Subject: Air bearing stage for our glass drilling machine

Hello,

We build machines that drill fine holes through glass panels with a laser. We need a large gantry air bearing stage, with its control cabinet, to carry the panel under our fixed optics. We will take 12 a year and aim at a works cost of €250,000 each.

Panels are 150, 300 and 400 mm square and 510 x 515 mm, up to 1.2 mm thick. They are loaded by hand from the front, between 900 and 1,200 mm above the floor. We need at least 950 mm of travel in the loading direction and 700 mm across, 400 mm/s, and 2 m/s² on both axes. With the room settled at 20 °C, position must be within ±1 µm after calibration, and the panel's height within 15 µm over the travel.

An objective and a camera, up to 12 kg each, need 60 mm of powered height adjustment. Their axes stand 70 mm in front of their mounting faces. The objective must reach the whole panel; the camera only reads marks along the rear edge. They and our beam optics bolt on with M6 screws on a 25 mm grid.

The stage must fit 2.9 m wide, 2.6 m deep and 1.9 m high, not counting the lines to the cabinet. Together they may weigh 8 t. We want to shift the stage on a level floor without a crane. Pumps nearby shake that floor from 15 Hz upward.

The clean room is held at 20 ± 0.5 °C. It offers one 230 V, 16 A supply, dry air at 0.7 MPa, vacuum at -70 kPa and cooling water at 20 °C. Electrical equipment follows IEC 60204-1. Staff must be able to stop the stage from any corner, and it must then halt within 100 mm.

Regards

---

**What moves the panel, and what sets its height**

The optics stand still, so the panel makes both motions. The ±1 µm and the 15 µm in height decide the layout; the forces are small.

The obvious gantry has a carriage riding on top of a beam. I size that first. A granite beam 300 wide and 138 high, on pads 1,670 mm apart, has I = 6.6 x 10⁷ mm⁴. With a loaded carriage of 150 kg in the middle and E = 80 GPa it sags PL³/48EI, about 27 µm. With the carriage 400 mm to one side it still sags 16 µm, so the panel's height would change by 11 µm, most of the allowance before any other error. So the beam only guides and pushes. Both the beam and the carriage astride it float on the same lapped face of the base, and the beam's sag no longer reaches the panel.

The instruments hang on a fixed bridge. A portal standing on the floor would shake against the table, so the bridge's columns stand on the same stone.

I take strokes of 1,100 and 800 mm. The beam is 1,580 mm long. Two shoes of 91 mm and two pad gaps of 32 mm put the rails' guide faces 1,826 mm apart. With the columns outside the rails, the base becomes 2,600 x 2,250 mm.

Steel would grow 3 µm over a 515 mm panel in half a degree; granite grows about half as much, does not rust and can be lapped. The base is 225 mm thick and weighs 2.25 x 2.6 x 0.225 x 2,900 = 3.8 t. At 300 mm it would add 1.3 t and take the whole past 8 t.

**Fourteen pads**

Each slider stands on three lift pads, so it cannot rock. The gantry has two 80 mm pads under the left shoe and one of 110 mm under the right. At an estimated 270 kg their mean pressure is 2,650 N / 19,500 mm² = 0.14 MPa, from a 0.5 MPa supply. The carriage has two pads of 55 mm and one of 80 mm, at 0.15 MPa. The film is drawn at 10 µm. A pad carries only part of its supply pressure, so whether the film holds under these loads, and what acceleration adds, has to be worked out.

Four side pads guide each slider. Two sit on rigid studs and set the line. The opposite two press through thin steel diaphragms, because two guide faces are never parallel to a fraction of a 10 µm film. The pads are bare 7075 aluminium, drilled first and then lapped.

**Pushing a beam from both ends**

One motor at the beam's middle would be cheaper. But with the carriage 350 mm off centre, 150 kg at 2 m/s² twists the beam with 105 N m, and side pads 390 mm apart would have to take 270 N each. I put a linear motor on each rail instead, and a third on the beam. They are ironless, so no magnetic pull loads the films. The coil blade has 0.8 mm of air on each side.

Each motor gives 120 N at 2.4 A and 480 N at peak. The gantry with loaded carriage is about 420 kg, so 960 N gives 2.3 m/s² with the carriage in the middle. At the end of its stroke one motor carries more than half, and 480 / (135 + 150 x 0.71) = 2.0 m/s² is left. This is why the carriage is aluminium: a steel chuck alone would add 98 kg and bring the 2.3 down to 1.85. At rated current a coil unit makes 3 x 5 Ω x 2.4² = 86 W, so its aluminium bar is water cooled.

Interferometers could measure position directly. The cost aim decides against them: I bond tape scales to the stone and map the errors once.

On air no friction slows a slider whose power is cut. So a stop first brakes under power: 0.5² / (2 x 2.0) = 63 mm at worst, in 0.25 s, once relay and drives have responded. The safety relay drops power after 0.5 s. If braking fails, two absorbers of 50 mm stroke take the 52 J with 1.05 kN in all. I estimate that this tips the gantry with 144 N m, against 305 N m that its weight can hold. A stroke of 30 mm would make it 1.75 kN and 240 N m, which is too near. The longer bodies find room over the rails' ends.

**Six tonnes on air**

The floating mass is about 6.1 t. Springs soft enough for 3 Hz would sag some 30 mm, and the stone would tilt as the gantry travels. Four air pistons with rolling diaphragms do the job, and levelling valves bring the height back. Three valves serve them, since three points set a plane.

The effective diameter is 199 mm. With the gantry fully forward the front pair takes 54 % of the weight, or 16.1 kN each, which needs 0.52 MPa; I supply up to 0.6. With the 1.8 litres of the upper chamber, stiffness is 1.4pA²/V, about 450 N/mm, which gives 2.7 Hz. A 2 mm drilling between two chambers damps the float.

Below is a welded frame of 140 x 140 x 10 tube on four screw feet. Eight casters hang 6 mm clear of the floor, and each foot retracts 16 mm to set the frame on them. Four such casters would carry only 3.6 t.

**Bridge, focus and chuck**

The bridge is 350 x 450 mm granite with two 150 mm bores, which save 270 kg for 11 % of its stiffness. Two focus slides on crossed rollers stand at its middle, front and rear. A linear motor would drop the instrument when power fails; a 16 x 5 ball screw and a servo with a brake hold it. The range is 75 mm. The motors stand upright above the screws, for there is height to spare.

The chuck is one aluminium plate with four nested vacuum zones, one for each panel size. A full panel is held by 11,700 mm² of open groove at 0.07 MPa, about 0.8 kN.

**Making twelve a year**

At this volume almost nothing earns a mould. Granite is sawn, drilled and lapped, with threaded bushes glued in. Most aluminium parts are milled from plate and bolted, which asks for plain outlines and holes from few sides. Brackets, trays and most of the cabinet are cut and folded sheet. Only the diaphragm and the epoxy round the motor coils need a mould, and the isolator's lower chamber is sand cast because of its side lug. Scales, readheads, magnets, roller ways, ball screws, servos, drives, valves and chains are bought.

Assembly runs upward:
1. Weld and paint the frame; fit feet, casters and isolators.
2. Lower the base and bolt down the rails.
3. Lower the beam with its shoes and coils, then add the rails' magnet tracks, the trays and the carriage, and set the preloads.
4. Fit chains and hoses.
5. Erect columns and bridge, then fit the focus slides.
6. Plug in the cabinet's looms, float the base and map the axes.

**Check against the brief**

- Travel: met, 1,100 and 800 mm.
- Reach: met. The objective's axis is 285 mm in front of the stage's middle, so the far edge needs the chuck at 542.5 of its 550 mm. That leaves no room to brake from speed, so fast rows must run across the stage. The camera reaches the rear edge but not the whole panel.
- Speed: met by the 500 mm/s rating. Acceleration: to be tested. On estimated masses it is 3.2 m/s² across and 2.3 along the rails, but only 2.0 along them with the carriage at the end of its stroke, which leaves no margin. The peak force must rise or the carriage get lighter before release. 480 N takes 9.6 A of the drives' 15 A; whether coils and their 8 A sockets bear more is to be calculated.
- Position and height: to be tested.
- Stopping within 100 mm: 63 mm of braking by calculation. The other 37 mm give relay and drives 74 ms to respond; their times must be added up and the stop tested. A stop button stands at each corner.
- Floor vibration: to be tested; the float's 2.7 Hz is well below 15 Hz.
- Size: met, 2,600 wide, 2,334 deep over the floor plates and 1,704 high.
- Mass: about 6.95 t by estimate, under 8 t.
- Loading height: met, 1,082 mm.
- Panels: met; each zone's outer ring lies inside its panel.
- Instruments: travel and load met, 75 mm and 15 kg rated. The M6 grid is met but for the places that screws, eyes and covers take: 680 of 688 are tapped on each optics plate and 83 of 110 on each focus slide. With fewer, some mounts would need an adapter, and one under the objective could be only 550 - 542.5 = 7.5 mm thick before the reach is lost. The objective's mount must still be checked against the covers in the middle of its slide.
- Supply: met, 3 kW at 230 V is 13 A. Air is regulated from 0.7 MPa down to 0.6 and 0.5, but the pads' flow is still to be calculated. Vacuum and water are used as offered.
- IEC 60204-1: designed to it, to be tested.
- Shifting without a crane: missed. The casters are rated for 7.2 t together against 6.8 t, so they must share almost evenly. A stiff frame may stand on three of its corners, of which the two opposite ones then carry nearly all, so each caster must be rated for at least 6.8 / 4 = 1.7 t. Taller ones would lift the stage, for which the loading height leaves 118 mm. Which casters fit, and how frame, feet and lines follow them, has to be worked out, and the move then tested. The model that follows still has casters of 900 kg, and it can't be released before they are changed.
- Cost: not shown; parts and hours must be priced against the €250,000. Tape scales, bolted plate parts and few moulds serve it.

Two weak spots stay open. Half a degree of drift grows the stone about 1.5 µm over a panel and the aluminium chuck about 6, so the map holds only near 20 °C. How closely the room settles must be asked of the buyer. The motors push against a floating base, which needs time to settle; how long must be measured.

design.py (build123d, millimetres) builds the pieces and their assembly, and ends with product, the parts list, where each made piece names the folder of its shop programs. Its other words: bodies: what moves as one, the first standing still; joins: how the copies of a body hold; joints: a tree, each at 0 in the pose drawn; holds_by: the pair that keeps a setting, or hand, or load; stops: copies that meet at the end of a range; loops: pins that close a linkage; couples: gears, screws, belts and cables; followers: pushed along until they touch; order: each copy with the way it comes from, and how far; show: about six seconds of the product at work; yearly: how many are made in a year; spec: the ratings, loads, sizes and flows of such a product; drives: what moves each axis; tools: tool points with their payload; unit: two parts of one bought reducer or screw; harnesses: wires and cables with their ends, holds and runs, cut to length. Part 1 of 7:

FILE: design.py
"""Granite gantry air bearing stage for drilling vias in glass panels, with its control rack.

The gantry runs along x (+x is the loading side), the carriage along y; both float on the base's face."""

import math
from collections import defaultdict
from contextlib import contextmanager
from itertools import pairwise
from types import SimpleNamespace

from build123d import *


UP, DOWN, FRONT, BACK, RIGHT, LEFT = (0, 0, 1), (0, 0, -1), (1, 0, 0), (-1, 0, 0), (0, 1, 0), (0, -1, 0)
MIDDLE = [(0, 0)]


def both(*sizes, about=0):
    return sorted(about + side * size for size in sizes for side in (-1, 1))


def row(pitch, count, about=0):
    return [about + pitch * (k - (count - 1) / 2) for k in range(count)]


def grid(us, vs):
    return [(u, v) for u in us for v in vs]


def around(centres, pattern):
    return [(a + u, b + v) for a, b in centres for u, v in pattern]


def square(half):
    return grid(both(half), both(half))


def polar(radius, angle):
    return radius * math.cos(math.radians(angle)), radius * math.sin(math.radians(angle))


def circle(diameter, count, start=0):
    return [polar(diameter / 2, start + 360 * k / count) for k in range(count)]


def span(size):
    """A span is (from, to), or one size about zero."""
    return sorted(size) if isinstance(size, (tuple, list)) else (-size / 2, size / 2)


def rounded(u, v, radius):
    (u0, u1), (v0, v1) = span(u), span(v)
    return [(u0, v0, radius), (u1, v0, radius), (u1, v1, radius), (u0, v1, radius)]


# ---- Standard parts, by thread size
PITCH = {3: 0.5, 4: 0.7, 5: 0.8, 6: 1, 8: 1.25, 10: 1.5, 12: 1.75, 16: 2, 20: 2.5}
CLEARANCE = {3: 3.4, 4: 4.5, 5: 5.5, 6: 6.6, 8: 9, 10: 11, 12: 13.5, 16: 17.5}
COUNTERBORE = {3: 6.5, 4: 8, 5: 10, 6: 11, 8: 15, 12: 20, 16: 26}
CAP_HEAD = {3: (5.5, 2.5), 4: (7, 3), 5: (8.5, 4), 6: (10, 5), 8: (13, 6), 10: (16, 8), 12: (18, 10), 16: (24, 14)}  # head, key
INSERT = {4: (12, 20), 5: (12, 16), 6: (12, 20), 8: (16, 25), 12: (25, 35), 16: (30, 45)}  # seat, length
STONE_WASHER, STONE_COUNTERBORE = {12: (13, 30, 6), 16: (17, 40, 6)}, {12: 32, 16: 42}  # DIN 7349, under heads that are sunk in granite
GLUE_LINE = 0.05
G18, G18_PITCH, G18_CORE = 9.73, 0.907, 8.8  # ISO 228 G1/8
LEAD_IN = 1

# ---- Frame
FRAME_X, FRAME_Y = 995, 1175  # half sizes over the tubes
TUBE, TUBE_WALL, TUBE_R = 140, 10, 16
CORNER = 250
SOLE_Z, SOLE_T = 110, 20
TUBE_Z = SOLE_Z + SOLE_T
POST_H, SEAT_T, REAR_SEAT_NOSE = 115, 15, 125
SEAT_Z = TUBE_Z + POST_H
CORNER_X, CORNER_Y = FRAME_X - CORNER / 2, FRAME_Y - CORNER / 2
CROSS_TUBE_X = 330
LEDGE = (100, 140, 40)
WEB_T, WEB_W, WEB_TOE = 12, 38, 62
ENCLOSURE_PAD = (95, 150, 12)
ENCLOSURE_HOLES = grid(both(30), both(58))
SIDE_PAD_X, END_PAD_Y = (708, -688), 872
LOCK_PLATE, LOCK_T, LOCK_X, LOCK_Y = 110, 12, 470, 530
LOCK_HOLES = square(32)
SIDE_CASTER, END_CASTER_Y, CASTER_PAD = (-70, 55), 865, 110
CASTER_H, CASTER_WHEEL, CASTER_TRAIL = 104, 75, 30
FOOT_X, FOOT_Y = 1042, FRAME_Y - LEDGE[1] / 2
FLOOR_PLATE, FLOOR_T, FOOT_PAD_T = 250, 2, 4
FOOT_D, FOOT_T, FOOT_BODY_D, FOOT_FLAT, FOOT_STUD = 185, 30, 122, 50, 200
FOOT_Z = FLOOR_T + FOOT_PAD_T
FOOT_WELL_D, FOOT_DROP = 126, 16  # the body sinks into its base to set the frame on its casters
THRUST_BEARING, THRUST_SINK = (35, 52, 6.5), 5.5  # between body and ledge
FOOT_BODY_H = SOLE_Z - FOOT_Z - FOOT_T - THRUST_BEARING[2] + THRUST_SINK
FOOT_COVER_HOLES = grid(both(26), [0])
JACK_M, JACK_PITCH, JACK_H = 48, 2, 42  # the body turns on this thread to level the frame
JACK_RELIEF, JACK_COLLAR, TOMMY_BAR = 5, JACK_M + 1, (20, 20)
JACK_THREAD = (FOOT_DROP + LEAD_IN, JACK_H + FOOT_DROP + 0.5 - JACK_RELIEF)  # in the body, from its underside
CONNECTOR_PLATE, CONNECTOR_PITCH = (128, 152, 4), (40, 36)  # one for each loom on the rear tube, where stage and rack part
CONNECTOR_Y, CONNECTOR_Z, CONNECTOR_TIE, CONNECTOR_TIE_Z = 450, 148, 250, 170
CONNECTOR_PLUGS = {"motor 1": "M17 7", "scale 1": "M12 12", "sensors": "M23 12", "motor 2": "M17 7", "scale 2": "M12 12", "stops": "M23 9",
                   "motor 3": "M17 7", "scale 3": "M12 12", "valves": "M12 8", "encoder 2": "M12 4", "encoder 3": "M12 4"}
CONNECTORS_AT = {name: (x, y) for name, (y, x) in zip(CONNECTOR_PLUGS, grid(row(CONNECTOR_PITCH[1], 4), row(-CONNECTOR_PITCH[0], 3)))}
CONNECTOR_HOLE = {"M12": 12.2, "M17": 17.2, "M23": 20.2}  # an M23 socket has an M20 body
LOOM_TIE_HOLE, LOOM_TIE_HOLES = 10, grid([0], both(12.5))  # a whole loom's tie goes through the tube's wall

# ---- Isolators; heights from the isolator's underside
ISOLATOR_X, ISOLATOR_Y = (880, -990), 1060
ISOLATOR_PLATE, ISOLATOR_PLATE_T = 230, 10
ISOLATOR_Z = SEAT_Z + SEAT_T + ISOLATOR_PLATE_T
ISOLATOR_BOLTS, CHAMBER_FEET, CHAMBER_SCREWS = square(100), circle(214, 2, 90), circle(225, 6)
ISOLATOR_D, DAMPER_H, SPRING_H, ISOLATOR_H = 240, 60, 90, 185
DAMPER_BORE, SPRING_BORE, CHAMBER_FLOOR = 190, 208, 12
SEAL_D, SEAL_CORD, SEAL_GROOVE = 199, 3, (4, 2.3)
PISTON_D, PISTON_NECK, PISTON_Z, PISTON_H = 190, 150, 122, 34
DIAPHRAGM_T, PLY_T, FOLD_Z, FOLD_R = 1.2, 0.4, 10, 4.4  # the fabric ply carries the fold's 2.3 N/mm at 0.6 MPa, the rubber seals
FLOAT_DOWN, FLOAT_UP, STOP_RING_H, LOAD_PLATE_D = 6, 4, 16, 200
FLANGE_D, FLANGE_SINK, BEAD_BORE, BEAD_H, SQUEEZE = 216, 7, 211, 3.5, 0.85  # the diaphragm's rim and what is left of it when clamped
SPIGOT_H, SPIGOT_PLAY, LOAD_SPIGOT_D, LOAD_PLATE_SINK, PISTON_THREAD = 4, 0.1, 40, 9, 24
FLOAT_SIDE, BUMPER_W, BUMPER_H = 3, 4, 5  # the piston sways this far before it meets the rubber
STOP_RING_BORE = PISTON_NECK + 2 * (FLOAT_SIDE + BUMPER_W)
STOP_RING_Z = DAMPER_H + SPRING_H
FLANGE_Z = STOP_RING_Z - FLANGE_SINK
LOAD_PLATE_Z = STOP_RING_Z + STOP_RING_H + FLOAT_DOWN
VALVE_AT, LUG_Z, VALVE_Z, VALVE_H = polar(157, -98), (34, 52), 72, 78
PORT_ANGLE, PORT_Z, LUG_W, LUG_PAD_W, DRAFT, CAST_R = -45, 35, 40, 110, 1.5, 3
RESTRICTOR_D = 2  # the drilling between the chambers, which damps the float

# ---- Granite
BASE_L, BASE_W, BASE_T, STONE_EDGE = 2250, 2600, 225, 3
BASE_Z = ISOLATOR_Z + ISOLATOR_H
FACE_Z = BASE_Z + BASE_T
SPAN, RAIL_W, RAIL_H = 1991, 165, 200
RAIL_Y, GUIDE_Y, RAIL_Z = SPAN / 2, (SPAN - RAIL_W) / 2, FACE_Z + RAIL_H
RAIL_L, RAIL_EDGE, RAIL_BOLT_SINK = BASE_L - 2 * STONE_EDGE, 2, 28
RAIL_EYE_D, RAIL_EYES = 82, grid(both(970), [RAIL_H / 2])
RAIL_BOLTS = grid([0, *both(1080)], [-42]) + grid(both(540), [42])
BRIDGE_X, BRIDGE_W, BRIDGE_H = -75, 350, 450
COLUMN_T, COLUMN_H, COLUMN_FOOT_L, COLUMN_FOOT_H, COLUMN_ROOT_R = 150, 445, 550, 175, 15
COLUMN_Y, COLUMN_EYE_D, COLUMN_EYE_Z = (BASE_W - COLUMN_T) / 2, 160, 225
COLUMN_BOLTS = grid(both(225), both(48))
COLUMN_INSERTS = grid(both(95), row(172, 3, COLUMN_EYE_Z))
BRIDGE_Z = FACE_Z + COLUMN_H + BRIDGE_H / 2  # its middle
BRIDGE_BOLTS, BRIDGE_BOLT_SINK = grid(both(120), [0]), 185
BRIDGE_BORE_D, BRIDGE_BORE_Z = 150, 85
END_COVER, END_COVER_Z, END_COVER_R, END_COVER_SEAM = (250, 332, 10), 2, 5, 1.5
TOP_RELIEF, FACE_RELIEF, RELIEF_BAYS = (248, 10), (328, 3), [(270, 690), (830, BASE_W / 2)]
BOARD_L, BOARD_H, BOARD_T, GRID_PITCH = 1078, 426, 15, 25
BOARD_Y = (BASE_W - BOARD_L) / 2
BOARD_SCREWS = grid([-30, *both(512)], both(190)) + [(-30, 0)]
BOARD_EYES = grid([24], row(190, 3))
BOARD_GRID = [  # M6 table grid, where screws and eyes leave room
    p for p in grid(row(GRID_PITCH, 43), row(GRID_PITCH, 16)) if min(math.dist(p, q) for q in BOARD_SCREWS + BOARD_EYES) > 12.5
]
TOP_W, TOP_T = 620, 10
TOP_SCREWS = grid(both(150), row(1100, 3))
TOP_SLOT_X, TOP_SLOTS = 190, [(-1042, -1000), (-929, -800), (-707, -561), (-382, -317), (403, 521), (1021, 1184)]
REAR_SLOTS = [(317, 382), (1021, 1184)]
BAR, BAR_AT = (50, 1000, 30), (1098, 165)
BAR_SCREWS = grid([0], row(315, 4))
STOP_BOX, STOP_SHEET, STOP_FLANGE, GUARD_FLOOR = (110, 112, 76), 1.5, 15, 3
STOP_AT = grid(both(1044), both(1214))
STOP_SCREWS, STOP_LEAD_AT, STOP_LEAD_HOLE, STOP_LEAD = [(40, -64), (-40, 64)], [(0, 14)], 8, 5

# ---- Air pads; heights from the pad's face
FILM = 0.01
PAD_T, PAD_PASSAGE_Z, PAD_REACH = 24, 7, 32  # PAD_REACH: from the guide to the slider
SMALL_PAD, MEDIUM_PAD, LARGE_PAD, SIDE_PAD = 55, 80, 110, (100, 50)
PADS = {"Small lift pad": SMALL_PAD, "Medium lift pad": MEDIUM_PAD, "Large lift pad": LARGE_PAD, "Side pad": SIDE_PAD[0]}  # lengths
ORIFICE_BORE, ORIFICE_SPREAD, SIDE_GROOVE_D = 0.6, 0.6, 26  # inherent orifices, drilled before lapping: the film at their rims restricts
PAD_GROOVE = (0.1, 0.05)  # a scribed vee that holds 1 % of the film's air; a roomier one makes the pad hammer
PAD_FLAT, PAD_PASSAGE_D = 1, 3
BALL_D, BALL_Z, STUD_THREAD, STUD_SLOT, STUD_FLOOR, STUD_WELL = 16, 20, (31, 70), (1.5, 2.5), 25, 30
RETAINER_M, RETAINER_Z, RETAINER_FLATS, RETAINER_BORE, RETAINER_RELIEF = 22, (18, 29), 27, 11, 1.6
BALL_SEAT_D, BALL_PLAY = 13, 0.2  # the play is what the retainer leaves along the stud once its head is tight on the pad
PRELOAD_D, PRELOAD_RIM, PRELOAD_FREE, PRELOAD_WEB, PRELOAD_HUB = 70, 6, 51, 1.3, 18
PRELOAD_SCREWS = circle(60, 3, 90)

# ---- Linear motors: x along the track, y into it from its open edge, z from its underside
TRACK_W, TRACK_H, YOKE_T, SPINE_W = 78, 36, 8, 18
POLE, MAGNET, MAGNET_Y = 32, (28, 46, 5), 29
RAIL_TRACK_L, BEAM_TRACK_L = 24 * POLE, 18 * POLE
SPINE_Y = TRACK_W - SPINE_W / 2
TRACK_BOLTS = grid(row(256, 3), [SPINE_Y])
YOKE_SCREWS = {RAIL_TRACK_L: grid(row(6 * POLE, 4), [SPINE_Y]), BEAM_TRACK_L: grid(row(4 * POLE, 4), [SPINE_Y])}  # M6: the magnets pry each with up to 3.8 kN
YOKE_LIP = (3, 1.5)  # it locates the upper yoke
YOKE_REBATE = (TRACK_W - YOKE_LIP[0], TRACK_W), (0, YOKE_LIP[1] + 0.3)
LIMIT_INSET, LIMIT_Y, LIMIT_W, LIMIT_H, LIMIT_GAP, TRACK_EARTH_Y = 72, 33, 10, 10, 1, 52
COIL_X = row(4 * POLE / 3, 6)  # three phases over four poles
BLADE_L, BLADE_Y, BLADE_T, SKIN_T = 264, (-8, 59), 8.4, 0.5  # a copper skin on each face leads the coils' heat to the cooled bar
SKIN_COAT = 0.2  # its coat of filled epoxy lies on the coils and insulates them
SKIN_SLIT, SKIN_SLITS = 0.8, row(6, 43)  # the slits keep eddy currents out of it
COIL, COIL_EYE, COIL_R, COIL_Y = (40, 64, BLADE_T - 2 * (SKIN_T + SKIN_COAT)), (12, 36), 17, 24
COIL_TURNS, COIL_WIRE, COIL_AMPS, COIL_OHMS = 260, 0.56, 2.4, 2.5  # two coils a phase, in star: 50 N/A at 0.6 T
LINK_BOARD, BOARD_LAMINATE, LEAD_PADS_X = (BLADE_L, 6.9), 1.6, 120
THERMISTOR_X, THERMISTOR, THERMISTOR_TAIL = sum(COIL_X[-2:]) / 2, (2.6, (BLADE_Y[0], MAGNET_Y), 3.2), (2, 2.5)  # bonded between two coils
COIL_BAR_L, COIL_BAR_Y, COIL_BAR_H = 294, (-22, -2), 32
BLADE_SLOT = rounded(BLADE_L + 7, BLADE_T + 2 * GLUE_LINE, 3.5), BLADE_Y[0] - BOARD_LAMINATE  # outline and floor
LEAD_CHANNEL = rounded(BLADE_L, BLADE_T - 2 * SKIN_T, 3.1), -13  # it keeps the bar 2.3 from the board's solder joints
COIL_SCREW_X, COIL_SCREW_Z, WATER_AT, WATER_BORE = both(60, 110), 27, [(-13, -10)], 4.2
COIL_SOCKET_AT, COIL_SOCKET_Z, LEAD_BORE, MOTOR_CABLE = [(-12, 5.5)], (-8, 4), (8, 26), 6.5  # the chain's cable is plugged in here
LEAD_POCKET = [(68, -5, 3), (127, -5, 3), (127, 11, 3), (115, 11, 3), (115, 4, 3), (105, 4, 3), (105, 14, 3), (68, 14, 3)], -12
COIL_EARTH_AT = [(74, 9)]
RAIL_TRACK_Y, RAIL_TRACKS, BEAM_TRACK_X, BEAM_TRACKS = 945, row(RAIL_TRACK_L, 2), 35, row(BEAM_TRACK_L, 2)
BUFFER_W, BUFFER_H, BUFFER_EAR_W, BUFFER_Z = 84, 32, 44, 50
# Absorbers, along x of their blocks. Two stop the gantry from full speed with 1.05 kN, which tips it with 144 N m against 305 on its lift pads
RAIL_ABSORBER = SimpleNamespace(m=20, stroke=50, ear=(-33, -3), thread=(-53, 91), rod=6, cap=(18, 16))
BEAM_ABSORBER = SimpleNamespace(m=16, stroke=12, ear=(-24, -4), thread=(-81, 19), rod=5, cap=(13, 8))
BUFFER_HEEL, BUFFER_SCREWS = 62, grid([22, 48], both(26))
BEAM_BUFFER_HEEL, BEAM_BUFFER_SCREWS = 30, grid([-12], both(33))
RAIL_BUFFER, BEAM_BUFFER = (823, 965), (69, 676)
SCALE_W, SCALE_T, READ_GAP = 10, 0.3, 1
GANTRY_SCALE_L, CROSS_SCALE_L, FOCUS_SCALE_L = 1760, 900, 130
HEAD = (36, 14, 16)
HEAD_SCREWS = grid(both(12), [-HEAD[1] / 2])

# ---- Gantry; x from the beam's middle
GANTRY_X, GANTRY_STROKE, CROSS_STROKE = 90, 1100, 800
BEAM_W, BEAM_L, BEAM_H, BEAM_TOP = 300, 1580, 138, 850
SLIDER_Z = FACE_Z + PAD_REACH  # underside of beam, shoes and carriage walls
SHOE_L, SHOE_T = 510, GUIDE_Y - PAD_REACH - BEAM_L / 2
SHOE_BOLTS, SHOE_SINK = grid(both(100), [33, 100]), 36
SHOE_HOUSING, DATUM_STEP = BEAM_W + 0.2, 3  # the beam's end is let into the shoe; steps locate carriers, walls and hanger
SIDE_PAD_Z = 68
SHOE_SIDE_PADS, MASTER_LIFT_PADS, FOLLOWER_LIFT_PADS = grid(both(195), [SIDE_PAD_Z]), grid(both(235), [45]), [(0, 45)]
CARRIER_L, CARRIER_X, CARRIER_FOOT, CARRIER_BACK, CARRIER_H = 85, 85, 18, 85, 90
CARRIER_REACH = RAIL_TRACK_Y + LIMIT_Y - LIMIT_W / 2 - LIMIT_GAP - BEAM_L / 2
CARRIER_FACE = RAIL_TRACK_Y + COIL_BAR_Y[0] - BEAM_L / 2
CARRIER_TOE, CARRIER_STEPS, ROOT_R = 40, (RAIL_Z - BEAM_TOP + 4, RAIL_Z - BEAM_TOP + TRACK_H + 2), 3  # steps: over the rail, over the track
CARRIER_SCREWS = grid(both(25), [58])
CARRIER_COIL_SCREWS, CARRIER_SINK = grid(both(25), [RAIL_Z + COIL_SCREW_Z - BEAM_TOP]), 16
BRACKET_SCREWS = grid(both(20), [78])
SHELF_T, SHELF_SCREWS = 5, grid(both(15), [-46])
ARM, ARM_Y, ARM_SINK = (70, 40, 20), 25, 50
ARM_SCREWS = grid(both(11), [-ARM[2] / 2])
MANIFOLD, MANIFOLD_BORE_Y = (90, 40, 20), 8
MANIFOLD_OUTLETS, MANIFOLD_SCREWS = grid(row(17, 4), [MANIFOLD[2] / 2]), grid(both(38), [-10])
BEAM_MANIFOLD = (-85, 750)

# ---- Carriage
WALL_X, WALL_T, WALL_L, WALL_H, WALL_POST, WALL_SILL = BEAM_W / 2 + PAD_REACH, 70, 510, 240, 70, 168
WALL_SIDE_PADS, FRONT_LIFT_PADS, REAR_LIFT_PADS = grid(both(150), [SIDE_PAD_Z]), grid([WALL_T / 2], both(220)), [(WALL_T / 2, 0)]
WALL_SCREWS = grid([14], both(199)) + grid([WALL_T - 14], both(241))
WALL_FITTINGS_Z, WALL_MANIFOLD_Y = 138, -146
WALL_WINDOW = rounded(WALL_L - 2 * WALL_POST, (WALL_SILL, WALL_H + 20), 10)
WALL_POCKETS, WALL_SKIN = [rounded(both(39, about=y), (16, WALL_SILL - 22), 10) for y in both(66)], 22
TABLE, DECK_T, LEVEL_GAP, LEVEL_T, CHUCK_T = 550, 35, 12, 20, 63
DECK_Z = SLIDER_Z + WALL_H
LEVEL_Z = DECK_Z + DECK_T + LEVEL_GAP
CHUCK_Z = LEVEL_Z + LEVEL_T
JACK_SCREWS = grid(both(95), both(258)) + grid(both(240), both(140))
PULL_SCREWS, CHUCK_SCREWS = grid(both(140), both(240)), square(180)
HANGER_X, HANGER_T, HANGER_L, HANGER_Z = BEAM_TRACK_X - COIL_BAR_Y[0], 25, 320, BEAM_TOP + 3
HANGER_SCREWS = grid([HANGER_T / 2], row(110, 3))
HANGER_FLAG = (CARRIER_FACE - CARRIER_REACH, 0), 172, both(5, about=BEAM_TOP + TRACK_H + 7 - HANGER_Z)  # trips the limit sensors
HANGER_GROOVE, PLATE_CORNER = (HANGER_X, HANGER_X + HANGER_T + 0.1), 3
DECK_POCKETS = [rounded(x, both(64, about=y), 12) for x in ((-168, -68), (-56, 44), (95, 168)) for y in row(140, 3)]  # between its ribs
DECK_SKIN, DECK_LAND = 8, 500
ZONES = [(30, 65), (100, 140), (170, 195), (222, 244)]  # half sizes of each zone's two ring grooves
GROOVE_W, GROOVE_DEPTH, VACUUM_Z, RISER_D = 1.2, 1, 26, 3.6  # the grooves hold a full panel with 0.8 kN
CHUCK_FACE, CHUCK_FACE_R, CHUCK_RIM_Z = 526, 8, CHUCK_T - 1
CHUCK_LAND = rounded(CHUCK_FACE, CHUCK_FACE, CHUCK_FACE_R)
FRONT_ZONE_HOLES, LEFT_ZONE_HOLES = [(65, -24), (140, 125)], [(128, -195), (-128, -244)]
CHUCK_EYES = grid(both(190), [31])
VACUUM_VALVE, VALVE_SCREWS, VALVE_X, VALVE_ROWS = (55, 14, 20), grid([-20, 8], [0]), (-76, -16), (26, 41)
GALLERY_X, GALLERY_Y, VALVE_INLET = (-250, -10), -230, -6  # a drilling for each row of valves feeds them through their bases
GALLERY_PLUG_L, SENSOR_L, VALVE_OUTLET_Z = 6, 22, 11  # source and sensor stand on the rear side

# ---- Cable chains and their trays
LINK, LINK_H, LINK_CHEEK, LINK_BAR, LINK_PIN, BEND_LINKS = 46, 35, 8, 4, 18, 6
LINK_TURN = 180 / BEND_LINKS
CHAIN_RISE = sum(polar(LINK, k * LINK_TURN)[1] for k in range(BEND_LINKS))
WIDE_CHAIN, NARROW_CHAIN = 80, 54
TRAY_T, TRAY_LIP, BRACKET_T = 2.5, 22, 3
TIE_W, TIE_BRIDGE, TUNNEL_ANGLE, TUNNEL_DRILLS = 5, 10, 45, ((4, 12), (3.5, 10))  # diameter and depth below the bush
SADDLE, TIE_MOUNT = (38, 7), (20, 5)  # bonded to the granite: size and height
SADDLE_Z, BRIDGE_SADDLE_Y, COLUMN_SADDLE_Z, BEAM_MOUNT_Y = 510, 1190, 1020, 650
FOOT_MOUNTS_X, FOOT_MOUNTS_Y = (560, 200, -680, -1060), 1100  # they hold the stop switches' cables along each rail
RAIL_TRAY_L, RAIL_TRAY_W, RAIL_CHAIN_Y = 2210, 95, 1092
SUPPORT, SUPPORT_X, SUPPORT_SCREW_Y = (30, 105, 6), row(1100, 3), 1034
RAIL_TRAY_Z = RAIL_Z + SUPPORT[2]
BEAM_TRAY_L, BEAM_TRAY_W, BEAM_CHAIN_X, BEAM_TRAY_Z = 1670, 68, 303, 733
RAIL_CHAIN, FRONT_CHAIN, REAR_CHAIN = (550, 13, 10), (390, 13, 7), (298, 6, 7)  # start of the bend, links below, links above
RAIL_ROLL, CROSS_ROLL = (math.ceil(back / (2 * LINK)) for back in (GANTRY_STROKE / 2 + GANTRY_X, CROSS_STROKE / 2))  # links that the bend lifts off the tray
SHELF_Y, SHELF_Z = RAIL_CHAIN_Y - BEAM_L / 2, RAIL_TRAY_Z + TRAY_T + CHAIN_RISE - BEAM_TOP - BRACKET_T  # under a rail chain's moving end
RAMP = (CARRIER_BACK, 122), (SHELF_Y - 70, SHELF_Z)
RAMP_ANGLE, CROSS_SHELF_X = math.degrees(math.atan2(RAMP[1][1] - RAMP[0][1], RAMP[1][0] - RAMP[0][0])), BEAM_CHAIN_X - WALL_X - WALL_T
CROSS_BRACKET_SCREWS = grid([-170, 0], [SLIDER_Z + WALL_FITTINGS_Z - (BEAM_TRAY_Z + TRAY_T + CHAIN_RISE)])

# ---- Focus slides: x out of the bridge's face, z from the bridge's middle
FOCUS_RANGE, SCREW_LEAD, SCREW_X = (-25, 50), 5, 65
BACK_PLATE, BACK_SCREWS = (20, 440, 430), grid(both(153, 196), both(198))
BODY_X, BODY_W, BODY_Z, CHANNEL_X, CHANNEL_W = 75, 252, (-210, 189), 40, 130
BODY_SCREWS, BODY_SINK = grid(both(98), both(160)), 10
THRUST_SCREWS, THRUST_LAND_W, THRUST_LAND_END = grid(both(80), [94, 109]), 180, 118  # they hold the body down beside the fixed bearings
WAY, WAY_GAP, WAY_PITCH, FIXED_WAY_L, MOVING_WAY_L, FIXED_WAY_Z = 15, 1, 50, 300, 250, -50
WAY_SHOULDER, TABLE_LIP, GIB_PLAY, GIB_SCREW_L = 5, 13, 0.2, 12  # set screws in one lip preload the rollers
SHOULDER_END = FIXED_WAY_Z + FIXED_WAY_L / 2
GIB_SCREWS, WAY_SPAN = grid([-(WAY + WAY_GAP) / 2], row(2 * WAY_PITCH, 3)), BODY_W + 2 * (WAY + WAY_GAP)
FIXED_WAY_SCREWS, MOVING_WAY_SCREWS = grid([-8], row(WAY_PITCH, 6)), grid([9], row(WAY_PITCH, 5))
FOCUS_TABLE, FOCUS_TABLE_X, FOCUS_TABLE_Z = (24, 310, 255), BODY_X + WAY + WAY_GAP, -62.5
FOCUS_HOLES = [  # M6 table grid, where covers and the nut block's screws leave room
    *grid(both(75, 100, 125), row(GRID_PITCH, 10)),
    *grid(row(GRID_PITCH, 5), [-112.5, -12.5, 87.5, 112.5]),
    *grid(row(2 * GRID_PITCH, 3), [-37.5]),
]
UPPER_COVER, UPPER_COVER_Z, UPPER_COVER_SCREWS = (136, 63), 44, grid(both(62), both(20))
LOWER_COVER, LOWER_COVER_Z, LOWER_COVER_SCREWS, COVER_T = (114, 42), -68, grid(both(51), [0]), 2
COVERS, COVER_SINK = ((UPPER_COVER, UPPER_COVER_Z, UPPER_COVER_SCREWS), (LOWER_COVER, LOWER_COVER_Z, LOWER_COVER_SCREWS)), COVER_T + 3
TABLE_RELIEF, RELIEVED_STRIPS = 0.5, [(-105, -45), (45, 105)]  # between the lapped lands
TABLE_POCKETS = [  # outline and depth; behind the covers lie windows for greasing
    *((rounded(wide + 0.4, both(high / 2 + 0.2, about=z), 3.2), COVER_SINK) for (wide, high), z, _ in COVERS),
    *((rounded(wide - 30, both(high / 2 - 7, about=z), 7), FOCUS_TABLE[0]) for (wide, high), z, _ in COVERS),
]
NUT_BLOCK_W, NUT_BLOCK_H, NUT_BLOCK_Z, NUT_BLOCK_BACK = 80, 50, -82, -20
NUT_BLOCK_SCREWS, BALL_NUT_SCREWS, BALL_NUT_D = grid(both(32), both(16)), circle(38, 4, 45), 28
SCREW_Z = (-190, 101)  # between its shoulders
UPPER_BEARING, LOWER_BEARING = (12, 32, 20), (10, 26, 8)  # a preloaded pair of 7201 B, back to back, and a 6000 that floats
BEARING_PROUD, LOCK_THREAD = 0.6, (19, 40)  # the pair stands out of its housing by more than its width can lack, so the cap nips it
CLIP_GROOVE, CLIP_T = 9.6, 1  # DIN 471
CLIP_Z = SCREW_Z[0] - LOWER_BEARING[2] - CLIP_T
HOUSING_W, HOUSING_Y, CAP_SCREWS, CAP_T = 100, both(39), square(15), 6
UPPER_HOUSING_Z, LOWER_HOUSING_Z, HOUSING_CROWN, HOUSING_SEAT = (-5, UPPER_BEARING[2] - BEARING_PROUD), (-16, 0), (21, 44), 2
HOUSING_SCREW_Z = (-8, 7)
HOUSING_SCREWS = grid(HOUSING_Y, [shoulder + z for shoulder, z in zip(SCREW_Z, HOUSING_SCREW_Z)])
TONGUE, OVERTRAVEL, SHOULDER_R = (9, 60), 2, 6.5  # the nut block's tongue runs in a rubber frame whose ends stop the slide
FOCUS_BUFFER_T, FOCUS_BUFFER_END = TONGUE[0] + 1, 12
TONGUE_WAY = TONGUE[1] + 6, [NUT_BLOCK_Z + end + half for end, half in zip(FOCUS_RANGE, both(NUT_BLOCK_H / 2 + OVERTRAVEL))]
FOCUS_BUFFER = rounded(TONGUE[1] + 18, [end + more for end, more in zip(TONGUE_WAY[1], both(FOCUS_BUFFER_END))], 6)
BODY_POCKETS = [  # outline and depth
    *((rounded(HOUSING_W + 16, (z + low - 0.05, z + high + 0.05), 6), HOUSING_SEAT) for z, (low, high) in zip(SCREW_Z, (LOWER_HOUSING_Z, UPPER_HOUSING_Z))),
    (FOCUS_BUFFER, FOCUS_BUFFER_T),
]
COUPLING_Z, MOTOR_PLATE_W, MOTOR_PLATE_T, MOTOR_PLATE_SCREWS = (144, 186), 170, 12, grid([-18], both(76))
MOTOR_Z, MOTOR, MOTOR_L, MOTOR_PILOT, MOTOR_SCREWS = BODY_Z[1] + MOTOR_PLATE_T, 60, 153, 50, circle(70, 4, 45)
HOOD_X, HOOD_W, HOOD_H, HOOD_WALL, HOOD_T, HOOD_FRONT_T = (-60, 34), 124, 86, 10, 4, 3
HOOD_FLANGE, HOOD_OPENING, HOOD_LEAD_Z, ENCODER_LEAD_Z = 14, 52, 18, 137
MOTOR_SEAT_W, MOTOR_LEAD_Z = MOTOR_PLATE_W + 1, BRIDGE_H / 2 + TOP_T + HOOD_LEAD_Z - MOTOR_Z
MOTOR_SOCKET_X, MOTOR_WINDOW = -40, ((-43, 33), 90)
HOOD_SCREWS, HOOD_FRONT_SCREWS = grid([10], both(69)), grid(both(57), [18, 60])

# ---- Control rack: x toward its door
RACK_AT, RACK_TURN = (400, 2580), -7
RACK_D, RACK_W, RACK_Z, RACK_SHEET, RACK_RIM = 1000, 600, (40, 2040), 2, 40
RACK_MID, RACK_INSIDE = sum(RACK_Z) / 2, RACK_Z[1] - RACK_Z[0] - 2 * RACK_SHEET
RACK_POST, POST_WALL, POST_R, RACK_POST_X, RACK_POST_Y = 25, 2, 3, 483.5, 283.5
RACK_FEET = grid(both(430), both(RACK_POST_Y))
UNIT, RACK_HOLE_Y, RACK_EARS, RACK_RAIL_X = 44.45, 232.5, 482.6, 365  # IEC 60297, 19 inch
EAR_SCREWS, EAR_T, MAIN_SWITCH_AT = grid(both(RACK_HOLE_Y), both(38.1)), 3, [(150, 0)]
MAIN_SWITCH, SWITCH_PEG_AT, SWITCH_TERMINAL_Z, POLE_PITCH = (48, 64, 58), [(0, 16)], -38, 18
SWITCH_UNIT, CONTROLLER_UNIT, SHELF_UNIT, COMPUTER_UNIT, PLATE_UNIT = 15, 11, 1, -9, -3  # from the rack's middle
PANEL_T, PANEL_RIM, PANEL_H, PANEL_GAP = 2, 24, 1916, 1.5  # the gap to each post takes the coats and the scatter of folding and welding
SIDE_OPENING, REAR_OPENING = 2 * RACK_POST_X - RACK_POST, 2 * RACK_POST_Y - RACK_POST
SIDE_PANEL_W, REAR_PANEL_W = SIDE_OPENING - 2 * PANEL_GAP, REAR_OPENING - 2 * PANEL_GAP
REAR_PANEL_LAP, REAR_SCREW_Y, REAR_SCREW_Z = 34, both(200), both(RACK_Z[1] - RACK_RIM / 2 - RACK_MID)  # it lies on the rims of floor and roof
LATCHES, LATCH_HOLE, LOCK_AT, LOCK_D = grid(both(420), [548]), (52, 26), [(0, 904)], 19
PANEL_PIN, PANEL_PIN_Z, BOLT_DEPTH, BOLT_THROW = (6, 35), -946, 12, 6  # a side stands on two pins, and its latches shoot into the posts
LOCK_L, CAM_W, CAM_T, DOOR_CAM, PANEL_CAM = 18, 16, 2, (30, 0), (66, 9)  # a cam's reach and crank
KEEPER_T, KEEPER_Z = 4, (14, 46)  # above the door's lock
MOUNTING_PLATE_H, MOUNTING_T, MOUNTING_SCREWS = 28 * UNIT, 4, grid(both(RACK_HOLE_Y), both(12.5 * UNIT))
DRIVE, DRIVE_SCREWS, DRIVES_AT = (48, 180, 150), grid([0], both(97)), grid(row(60, 5, -10), [440])
DIN_L, DIN_X, DIN_Z, DIN_SCREWS = 310, -20, (-20, -230), grid(both(140), [0])
DUCT, DUCT_WALL, DUCT_PITCH, RISER_X, RISER_Z, DUCT_L, DUCT_Z = (40, 80), 1.5, 20, -200, (-520, 620), 300, (-140, 100, 600)
INTERLOCK_BOARD, INTERLOCK_AT, INTERLOCK_SCREWS, STANDOFF = (180, 150), (-30, -440), grid(both(85), both(70)), (4.2, 10)
LIMITS, VALVES = [f"LIMIT{k}" for k in range(1, 7)], range(1, len(ZONES) + 1)
SENSOR = ["IO24V", "0V"]
BOARD_PLUGS = {  # the interlock board's headers: place, angle and nets; A and B are the two stop loops
    "J1": ((-78, 55), 90, ["+24V", "0V", "RUN"]),
    "J2": ((-78, 38), 90, ["CTL24V", "0V"]),
    "J3": ((-78, 21), 90, SENSOR),
    "J4": ((-78, -8), 90, [*SENSOR, "A0", "A6", "B0", "B6", "START", "RESET"]),
    "J5": ((-78, -45), 90, ["A4", "A5", "B4", "B5", "START", "RESET"]),
    "J6": ((-30, 62), 0, ["0V", *LIMITS, "AIR", "VACUUM", *(f"ZONE{k}" for k in VALVES), "RUN"]),
    "J7": ((45, 62), 0, [*SENSOR, "AIR"]),
    "J8": ((78, 42), 90, [*SENSOR, "LIMIT1", *SENSOR, "LIMIT3", *SENSOR, "LIMIT4"]),
    "J9": ((78, 0), 90, ["A0", "A1", "B0", "B1", "A1", "A2", "B1", "B2"]),
    "J10": ((78, -41), 90, [net for k in VALVES for net in ("IO24V", f"VALVE{k}")]),
    "J11": ((-20, -62), 0, [*SENSOR, "LIMIT2", *SENSOR, "LIMIT6", *SENSOR, "LIMIT5", *SENSOR, "VACUUM"]),
    "J12": ((35, -62), 0, ["A2", "A3", "B2", "B3", "A3", "A4", "B3", "B4"]),
}
LANE_X, LANE_TIES = {"cord": -155, "left": 165, "right": 202}, row(140, 5, -290)  # where cables rise on the mounting plate
ENTRY, ENTRY_AT, ENTRY_R, EDGING_LIP, EDGING_T = (120, 420), -275, 20, 4, 1
UNDER_DRIVES, ENTRY_X = {"left": grid([100, 0, -60], [165]), "right": grid([120, 60], [210])}, (-250, -294)
LACING_BAR, LACING_Z, RAIL_FLANGE_Y = (710, 20, 4), 1610, 36
CORD_AT, CORD_D, EARTH_STUD_AT, RING_T = [(-160, -150)], 8.5, [(-400, -120)], 0.8
TOOTHED_WASHER = (6.4, 11, 0.7)  # DIN 6798 A
GUARD_SOCKET_AT, RESET_AT = [(-170, 0)], [(-110, 0)]
SHEET_SCREW, SHEET_SCREW_PILOT, SHEET_SCREW_RELIEF = (4.2, 9.5), 3.3, 8
FAN_AT, FAN, FAN_SCREWS = (-200, 0), (120, 25), square(52.5)[::3]
HINGE_AT, DOOR_T, DOOR_OPEN, DOOR_SWING, DOOR_PIN, LUG_T = (516, 288), 20, 100, 110, 8, 6
DOOR_WASHER, DOOR_GAP, DOOR_PIN_L, PANE_LAP = (8.4, 16, 2), 4, 20, 16  # the door stands on its washer, with the gap under the upper lug
DOOR_W, DOOR_H = 2 * HINGE_AT[1] + DOOR_T, RACK_Z[1] - RACK_Z[0] - DOOR_WASHER[2] - DOOR_GAP
DOOR_LOCK_X, WINDOW_W, WINDOW_Z = 271, 480, (-890, 900)
PANE, DOOR_BORE = (WINDOW_W + 2 * PANE_LAP, (WINDOW_Z[0] - PANE_LAP, WINDOW_Z[1] + PANE_LAP), 4), DOOR_PIN + 0.2
AIR_BOX, AIR_BOX_AT, AIR_SHEET, AIR_FOOT_T = (480, 655, 100), (260, 348), 2, 3
AIR_BOX_SCREWS = grid(both(180), both(220))
TIE_BAR, TIE_BAR_AT, TIE_BAR_SCREWS = (530, 20, 8), (24, 50), grid(row(169, 4), [0])
TIE_GROOVES = [(both(3, about=x), (0, 3)) for x in row(56, 9)]
AIR_UNITS = {"Air filter": [(135, -140), (45, -140)], "Air regulator": [(150, 0), (10, 0)], "Pressure switch": [(-70, 0)]}
AIR_UNIT_W, AIR_PORT_Z, AIR_UNIT_SCREWS = 44, 38, grid(both(15), [35])
TANK_AT, TANK_L, TANK_Z, TANK_SCREWS = (0, 170), 320, 50, grid(both(120), [-65])
SERVICE, SERVICE_AT, SERVICE_EAR_Y = (36, 84, 46), (-152, -225), 20  # where the house's air, water and vacuum are plugged in
SERVICE_PORTS, SERVICE_SCREWS = grid(row(-20, 4), [34]), grid(both(26), [SERVICE_EAR_Y])  # air, water in, water out, vacuum
BOX_TIES, BOX_RIMS = (-95, -55, -130), [AIR_SHEET - size / 2 for size in AIR_BOX[:2]]  # hoses are tied within its rear and lower rims
AIR_SCREWS = around(sum(AIR_UNITS.values(), []), AIR_UNIT_SCREWS) + around([TANK_AT], TANK_SCREWS) + around([SERVICE_AT], SERVICE_SCREWS)
BRANCH_L, BRANCH_PORTS = 30, grid(both(6), [0])


# ======== Features. Each works on the part being built.


def face(out, level, pattern=MIDDLE):
    """Places on the face that looks along out and lies at that coordinate; the pattern gives the other two coordinates."""
    k = [abs(v) for v in out].index(1)
    return [Plane((*p[:k], level, *p[k:]), x_dir=FRONT if k else RIGHT, z_dir=out).location for p in pattern]


def within(frames, places):
    return [frame * place for frame in frames for place in places]


def block(x, y, z, mode=Mode.ADD):
    spans = [span(x), span(y), span(z)]
    with Locations(tuple(low for low, _ in spans)):
        Box(*(high - low for low, high in spans), align=Align.MIN, mode=mode)


def boss(places, diameter, height):
    with Locations(*places):
        Cylinder(diameter / 2, height, align=(Align.CENTER, Align.CENTER, Align.MIN))


def drill(places, diameter, depth):
    with Locations(*places):
        Cylinder(diameter / 2, depth, align=(Align.CENTER, Align.CENTER, Align.MAX), mode=Mode.SUBTRACT)


def pilot_bore(places, diameter, depth):
    drill(places, diameter, depth)
    lead_in(places, diameter, LEAD_IN)


def drill_point(places, diameter):
    """The cone that a 118 degree drill leaves."""
    with Locations(*places):
        Cone(0, diameter / 2, 0.3 * diameter, align=(Align.CENTER, Align.CENTER, Align.MAX), mode=Mode.SUBTRACT)


def tap(places, m, depth):
    """Blind tapped holes, drilled three pitches deeper than the thread."""
    drill(places, round(m - PITCH[m], 1), depth + 3 * PITCH[m])
    drill(places, m, depth)


def clear(places, m, depth, sink=0):
    """Clearance holes, counterbored sink deep."""
    drill(places, CLEARANCE[m], depth)
    if sink:
        drill(places, COUNTERBORE[m], sink)


def stone_clear(places, m, depth, sink):
    """Clearance holes in granite, counterbored for a thick washer."""
    clear(places, m, depth)
    drill(places, STONE_COUNTERBORE[m], sink)


def seat(places, m):
    """Holes for glued inserts."""
    drill(places, *INSERT[m])


def outline(points, plane):
    """A sketch through points (u, v) or (u, v, corner radius)."""
    with BuildSketch(plane) as sketch:
        Polygon(*[p[:2] for p in points], align=None)
        for u, v, radius in [p for p in points if len(p) == 3]:
            fillet(sketch.vertices().sort_by_distance((u, v, 0))[0], radius)
    return sketch.sketch


def hexagon(flats):
    return circle(flats / math.cos(math.radians(30)), 6)


def strip(path, thickness):
    """The section of a sheet that lies to the left of the path, bent on an inside radius of its thickness."""
    ways = [math.degrees(math.atan2(b[1] - a[1], b[0] - a[0])) for a, b in zip(path, path[1:])]
    near, far = [], []
    for (u, v), before, after in zip(path, ways[:1] + ways, ways + ways[-1:]):
        turn = (after - before + 180) % 360 - 180
        du, dv = polar(thickness / math.cos(math.radians(turn / 2)), before + turn / 2 + 90)
        near.append((u, v, thickness * (1 + (turn > 0))) if turn else (u, v))
        far.append((u + du, v + dv, thickness * (1 + (turn < 0))) if turn else (u + du, v + dv))
    return near + far[::-1]


def prism(points, axis, length, mode=Mode.ADD):
    """An outline in the other two coordinates, extruded over a span along the axis."""
    plane, way = {"x": (Plane.YZ, FRONT), "y": (Plane.XZ, RIGHT), "z": (Plane.XY, UP)}[axis]
    low, high = span(length)
    extrude(outline(points, Plane(Vector(way) * low, plane.x_dir, plane.z_dir)), high - low, dir=way, mode=mode)


def turned(profile, mode=Mode.ADD):
    """An outline (radius, z), revolved about z."""
    revolve(outline(profile, Plane.XZ), Axis.Z, mode=mode)


def ring(outside, bore, z, mode=Mode.ADD):
    low, high = span(z)
    turned([(bore / 2, low), (outside / 2, low), (outside / 2, high), (bore / 2, high)], mode)


def disc(diameter, z, edge):
    """Both its edges are chamfered."""
    (low, high), radius = span(z), diameter / 2
    turned([(0, low), (radius - edge, low), (radius, low + edge), (radius, high - edge), (radius - edge, high), (0, high)])


def lead_in(places, diameter, edge):
    """A 45 degree chamfer at the mouth of each bore."""
    with Locations(*places):
        Cone(diameter / 2, diameter / 2 + edge, edge, align=(Align.CENTER, Align.CENTER, Align.MAX), mode=Mode.SUBTRACT)


def tie_slots(piece, thickness):
    """A bridge between two slots at each of the piece's cable ties."""
    for place in TIES[piece]:
        with BuildSketch(Plane(place)) as slots:
            with GridLocations(0, TIE_BRIDGE + max(3, thickness), 1, 2):
                SlotCenterToCenter(TIE_W, max(3, thickness))
        extrude(slots.sketch, -thickness, mode=Mode.SUBTRACT)


def tunnel_drillings(piece):
    """In a thick piece a cable tie passes through two slanted drillings, of which the finer breaks into the other under the bundle."""
    bushes = [Pos(0, side * TIE_BRIDGE / 2) * Rot(-side * TUNNEL_ANGLE, 0, 0) * Pos(0, 0, 3) for side in (-1, 1)]
    return [(within(TIES[piece], [bush]), *size) for bush, size in zip(bushes, TUNNEL_DRILLS)]


def tie_tunnels(piece):
    for places, diameter, depth in tunnel_drillings(piece):
        drill(places, diameter, depth)
        drill_point(within(places, face(UP, -depth)), diameter)


def pan(length, width, rim, thickness):
    """A sheet on z = 0 with its four edges folded up and its corners relieved."""
    for axis, across, along in (("y", length, width), ("x", width, length)):
        path = [(-across / 2, rim), (-across / 2, 0), (across / 2, 0), (across / 2, rim)]
        prism(strip(path, thickness), axis, along - 4.5 * thickness)


# ======== Places that two or more pieces share

SIDES = [Rot(0, 0, 180), Rot(0, 0, 0)]  # left (master) and right
ISOLATOR_PORT = Rot(0, 0, PORT_ANGLE) * face(FRONT, ISOLATOR_D / 2 - 2, [(0, PORT_Z)])[0]
VALVE_OUTLET, VALVE_SUPPLY = (face(out, 42 * out[0], [(0, 30)]) for out in (FRONT, BACK))
EARTH_PAD, EARTH_HOLE = "Enclosure pad-3", ENCLOSURE_HOLES[1]  # for the frame's earth lead
RAIL_TRACK_PLACES = [Pos(x, RAIL_TRACK_Y - RAIL_Y, RAIL_H) for x in RAIL_TRACKS]
RAIL_BUFFER_PLACES = [Pos(x, RAIL_BUFFER[1] - RAIL_Y, RAIL_H) * turn for x, turn in zip(both(RAIL_BUFFER[0]), SIDES)]
RAIL_TRAY_SCREWS = face(UP, RAIL_H, grid(SUPPORT_X, [SUPPORT_SCREW_Y - RAIL_Y]))
BEAM_TRACK_PLACES = [Pos(BEAM_TRACK_X, y, BEAM_H) * Rot(0, 0, 90) for y in BEAM_TRACKS]
BEAM_BUFFER_PLACES = [Pos(BEAM_BUFFER[0], side * BEAM_BUFFER[1], BEAM_H) * Rot(0, 0, side * 90) for side in (-1, 1)]
BEAM_MANIFOLD_PLACES = [turn * Pos(*BEAM_MANIFOLD, BEAM_H) * Rot(0, 0, 180) for turn in SIDES]
FRONT_MANIFOLD_PLACE = face(FRONT, WALL_T, [(WALL_MANIFOLD_Y, WALL_FITTINGS_Z)])[0]
REAR_MANIFOLD_PLACE = Pos(WALL_T / 2, 85, WALL_SILL) * Rot(0, 0, -90)
END_RECESS = rounded(END_COVER[0] + 2 * END_COVER_SEAM, both(END_COVER[1] / 2 + END_COVER_SEAM, about=END_COVER_Z), END_COVER_R)
BOARD_PLACES = [Pos(BRIDGE_W / 2, side * BOARD_Y, 0) * Rot(90 - 90 * side, 0, 0) for side in (-1, 1)]
FOCUS_PLACES = [turn * Pos(BRIDGE_W / 2, 0, 0) for turn in SIDES[::-1]]  # front, rear
FRONT_ZONE_PORTS = face(FRONT, TABLE / 2, [(y, VACUUM_Z) for _, y in FRONT_ZONE_HOLES])
LEFT_ZONE_PORTS = face(LEFT, -TABLE / 2, [(x, VACUUM_Z) for x, _ in LEFT_ZONE_HOLES])
GALLERY_PORTS, GALLERY_LINK = face(BACK, -TABLE / 2, grid([GALLERY_Y], VALVE_ROWS)), face(DOWN, 0, [(GALLERY_X[0], GALLERY_Y)])

VALVE_PLACES = [place * turn for x, turn in zip(VALVE_X, SIDES) for place in face(LEFT, -TABLE / 2, grid([x], VALVE_ROWS))]
VALVE_INLETS = within(VALVE_PLACES, face(UP, 0, [(VALVE_INLET, 0)]))
PANEL_AIR_BOX_SCREWS, PANEL_POINT_HOLES = ([(-x, z - RACK_MID) for x, z in around([AIR_BOX_AT], screws)] for screws in (AIR_BOX_SCREWS, AIR_SCREWS))
DOOR_HINGE_HOLES = [face(out, out[1] * DOOR_H / 2, [(-HINGE_AT[1], DOOR_T / 2)])[0] for out in (LEFT, RIGHT)]
DOOR_STOP = (Rot(0, 0, DOOR_SWING) * Pos((DOOR_T + DOOR_PIN) / 2, -25)).position

# Glued inserts of each piece: thread size and places
INSERTS = {
    "Base": [
        (12, within([turn * Pos(0, RAIL_Y) for turn in SIDES], face(UP, BASE_T, RAIL_BOLTS))),
        (16, face(UP, BASE_T, around(grid([BRIDGE_X], both(COLUMN_Y)), COLUMN_BOLTS))),
        (8, face(UP, BASE_T, around([BAR_AT], BAR_SCREWS))),
        (4, face(UP, BASE_T, around(STOP_AT, STOP_SCREWS))),
    ],
    "Rail": [
        (5, within(RAIL_TRACK_PLACES, face(UP, 0, TRACK_BOLTS))),
        (6, within(RAIL_BUFFER_PLACES, face(UP, 0, BUFFER_SCREWS)) + RAIL_TRAY_SCREWS),
    ],
    "Column": [(16, face(UP, COLUMN_H, BRIDGE_BOLTS)), (6, face(RIGHT, COLUMN_T / 2, COLUMN_INSERTS))],
    "Bridge": [
        (8, within(BOARD_PLACES, face(FRONT, 0, BOARD_SCREWS)) + within(FOCUS_PLACES[:1], face(FRONT, 0, BACK_SCREWS))),
        (8, within(FOCUS_PLACES[1:], face(FRONT, 0, BACK_SCREWS))),
        (8, face(UP, BRIDGE_H / 2, TOP_SCREWS)),
    ],
    "Crossbeam": [
        (12, face(LEFT, -BEAM_L / 2, SHOE_BOLTS)),
        (12, face(RIGHT, BEAM_L / 2, SHOE_BOLTS)),
        (5, within(BEAM_TRACK_PLACES, face(UP, 0, TRACK_BOLTS))),
        (8, within(BEAM_BUFFER_PLACES, face(UP, 0, BEAM_BUFFER_SCREWS))),
        (4, within(BEAM_MANIFOLD_PLACES, face(UP, 0, MANIFOLD_SCREWS))),
    ],
    "Chuck": [(12, face(LEFT, -TABLE / 2, CHUCK_EYES)), (12, face(RIGHT, TABLE / 2, CHUCK_EYES))],
}


# Cable ties of each piece: the bundle lies on the place, along its x. The harnesses add those that serve a single run
RAMP_TIE = Pos(-CARRIER_X, *RAMP[0]) * Rot(RAMP_ANGLE, 0, 0) * Pos(0, 40, BRACKET_T)
ACROSS = [Rot(0, 0, 90)]
LANES = {
    **{f"{side} lane": within(face(UP, 0, grid([LANE_X[side]], LANE_TIES)), ACROSS) for side in UNDER_DRIVES},
    **{f"{side} drives": face(UP, 0, places) for side, places in UNDER_DRIVES.items()},
    "cord": within(face(UP, 0, grid([LANE_X["cord"]], LANE_TIES[:2])), ACROSS),
    "earth": within(face(UP, 0, [(RISER_X, LANE_TIES[0])]), ACROSS),
}
LOOM_TIES = {(side, way): face(RIGHT, TUBE / 2, [(side * CONNECTOR_Y + way * CONNECTOR_TIE, CONNECTOR_TIE_Z - TUBE_Z)])[0] for side, way in square(1)}
TIES = {
    "Rail tray": face(UP, TRAY_T, grid(row(120, 9, -590), [0])),
    "Beam tray": face(UP, TRAY_T, grid(row(110, 6, -345), [0])),
    "Right chain bracket": within([RAMP_TIE], ACROSS),
    "Left chain bracket": within([Pos(-2 * CARRIER_X, 0) * SIDES[0] * RAMP_TIE], ACROSS),
    "Cross chain bracket": within(face(UP, 0, [(CROSS_SHELF_X, -62)]), ACROSS),
    "Top plate": within(face(UP, TOP_T, grid([-60], row(145, 9, 430))), ACROSS),
    "Mounting plate": sum(LANES.values(), []),
    "Rack floor": within(face(DOWN, 0, grid(ENTRY_X, [-255])), ACROSS),
    "Lacing bar": face(UP, LACING_BAR[2], grid(row(130, 5, 10), [0])),
    "Air box": [Plane((x, BOX_RIMS[1], 82), UP, RIGHT).location for x in BOX_TIES],
    "Hose tie bar": face(UP, TIE_BAR[2], grid([-224, 56], [0])),
    "Cable saddle": within(face(UP, SADDLE[1]), ACROSS),
    "Tie mount": face(UP, TIE_MOUNT[1]),
    "Rail lower yoke": face(RIGHT, TRACK_W, grid([POLE * k for k in both(1.5, 5.5, 9.5)], [(TRACK_H - YOKE_T) / 2])),
    **dict.fromkeys(("Wide chain anchor", "Narrow chain anchor"), [face(out, out[2] * (LINK_BAR - LINK_H / 2), [(LINK / 2, 0)])[0] for out in (UP, DOWN)]),
}

# Sockets of the bought units: the plug that each takes, and its mouth
PLUGS = {"pluggable": (0, 15, 10), "D-sub": (25, 8, 34), "RJ45": (12, 7, 22), "C13": (25, 18, 44), "M17": (0, 0, 52), "ferrule": (0, 0, 5), "ring": (0, 0, 11),
         "screw": (0, 0, 2), "solder": (0, 0, 1), "JST": (5.8, 4.5, 2.4), "M5": (7, 7, 24), "M8": (11, 11, 30), "M12 power": (18, 18, 46), "M12": (15, 15, 40),
         "M23": (28, 28, 64)}  # across, thick, long
ANGLED_EXIT = 0.68  # of its length, where the cable leaves an angled plug
DRIVE_SOCKETS = {
    "mains": ("pluggable 5.08 3", face(RIGHT, DRIVE[1] / 2, [(0, 18)])),
    "logic": ("pluggable 3.81 4", face(RIGHT, DRIVE[1] / 2, [(0, 45)])),
    "motor": ("pluggable 5.08 6", face(LEFT, -DRIVE[1] / 2, [(0, 48)])),
    "scale": ("D-sub 15", face(LEFT, -DRIVE[1] / 2, [(0, 85)])),
    "encoder": ("D-sub 9", face(LEFT, -DRIVE[1] / 2, [(0, 120)])),
    "bus in": ("RJ45", face(UP, DRIVE[2], [(0, 60)])),
    "bus out": ("RJ45", face(UP, DRIVE[2], [(0, 25)])),
}
CONTROLLER_DEPTH, COMPUTER_DEPTH = 300, 400
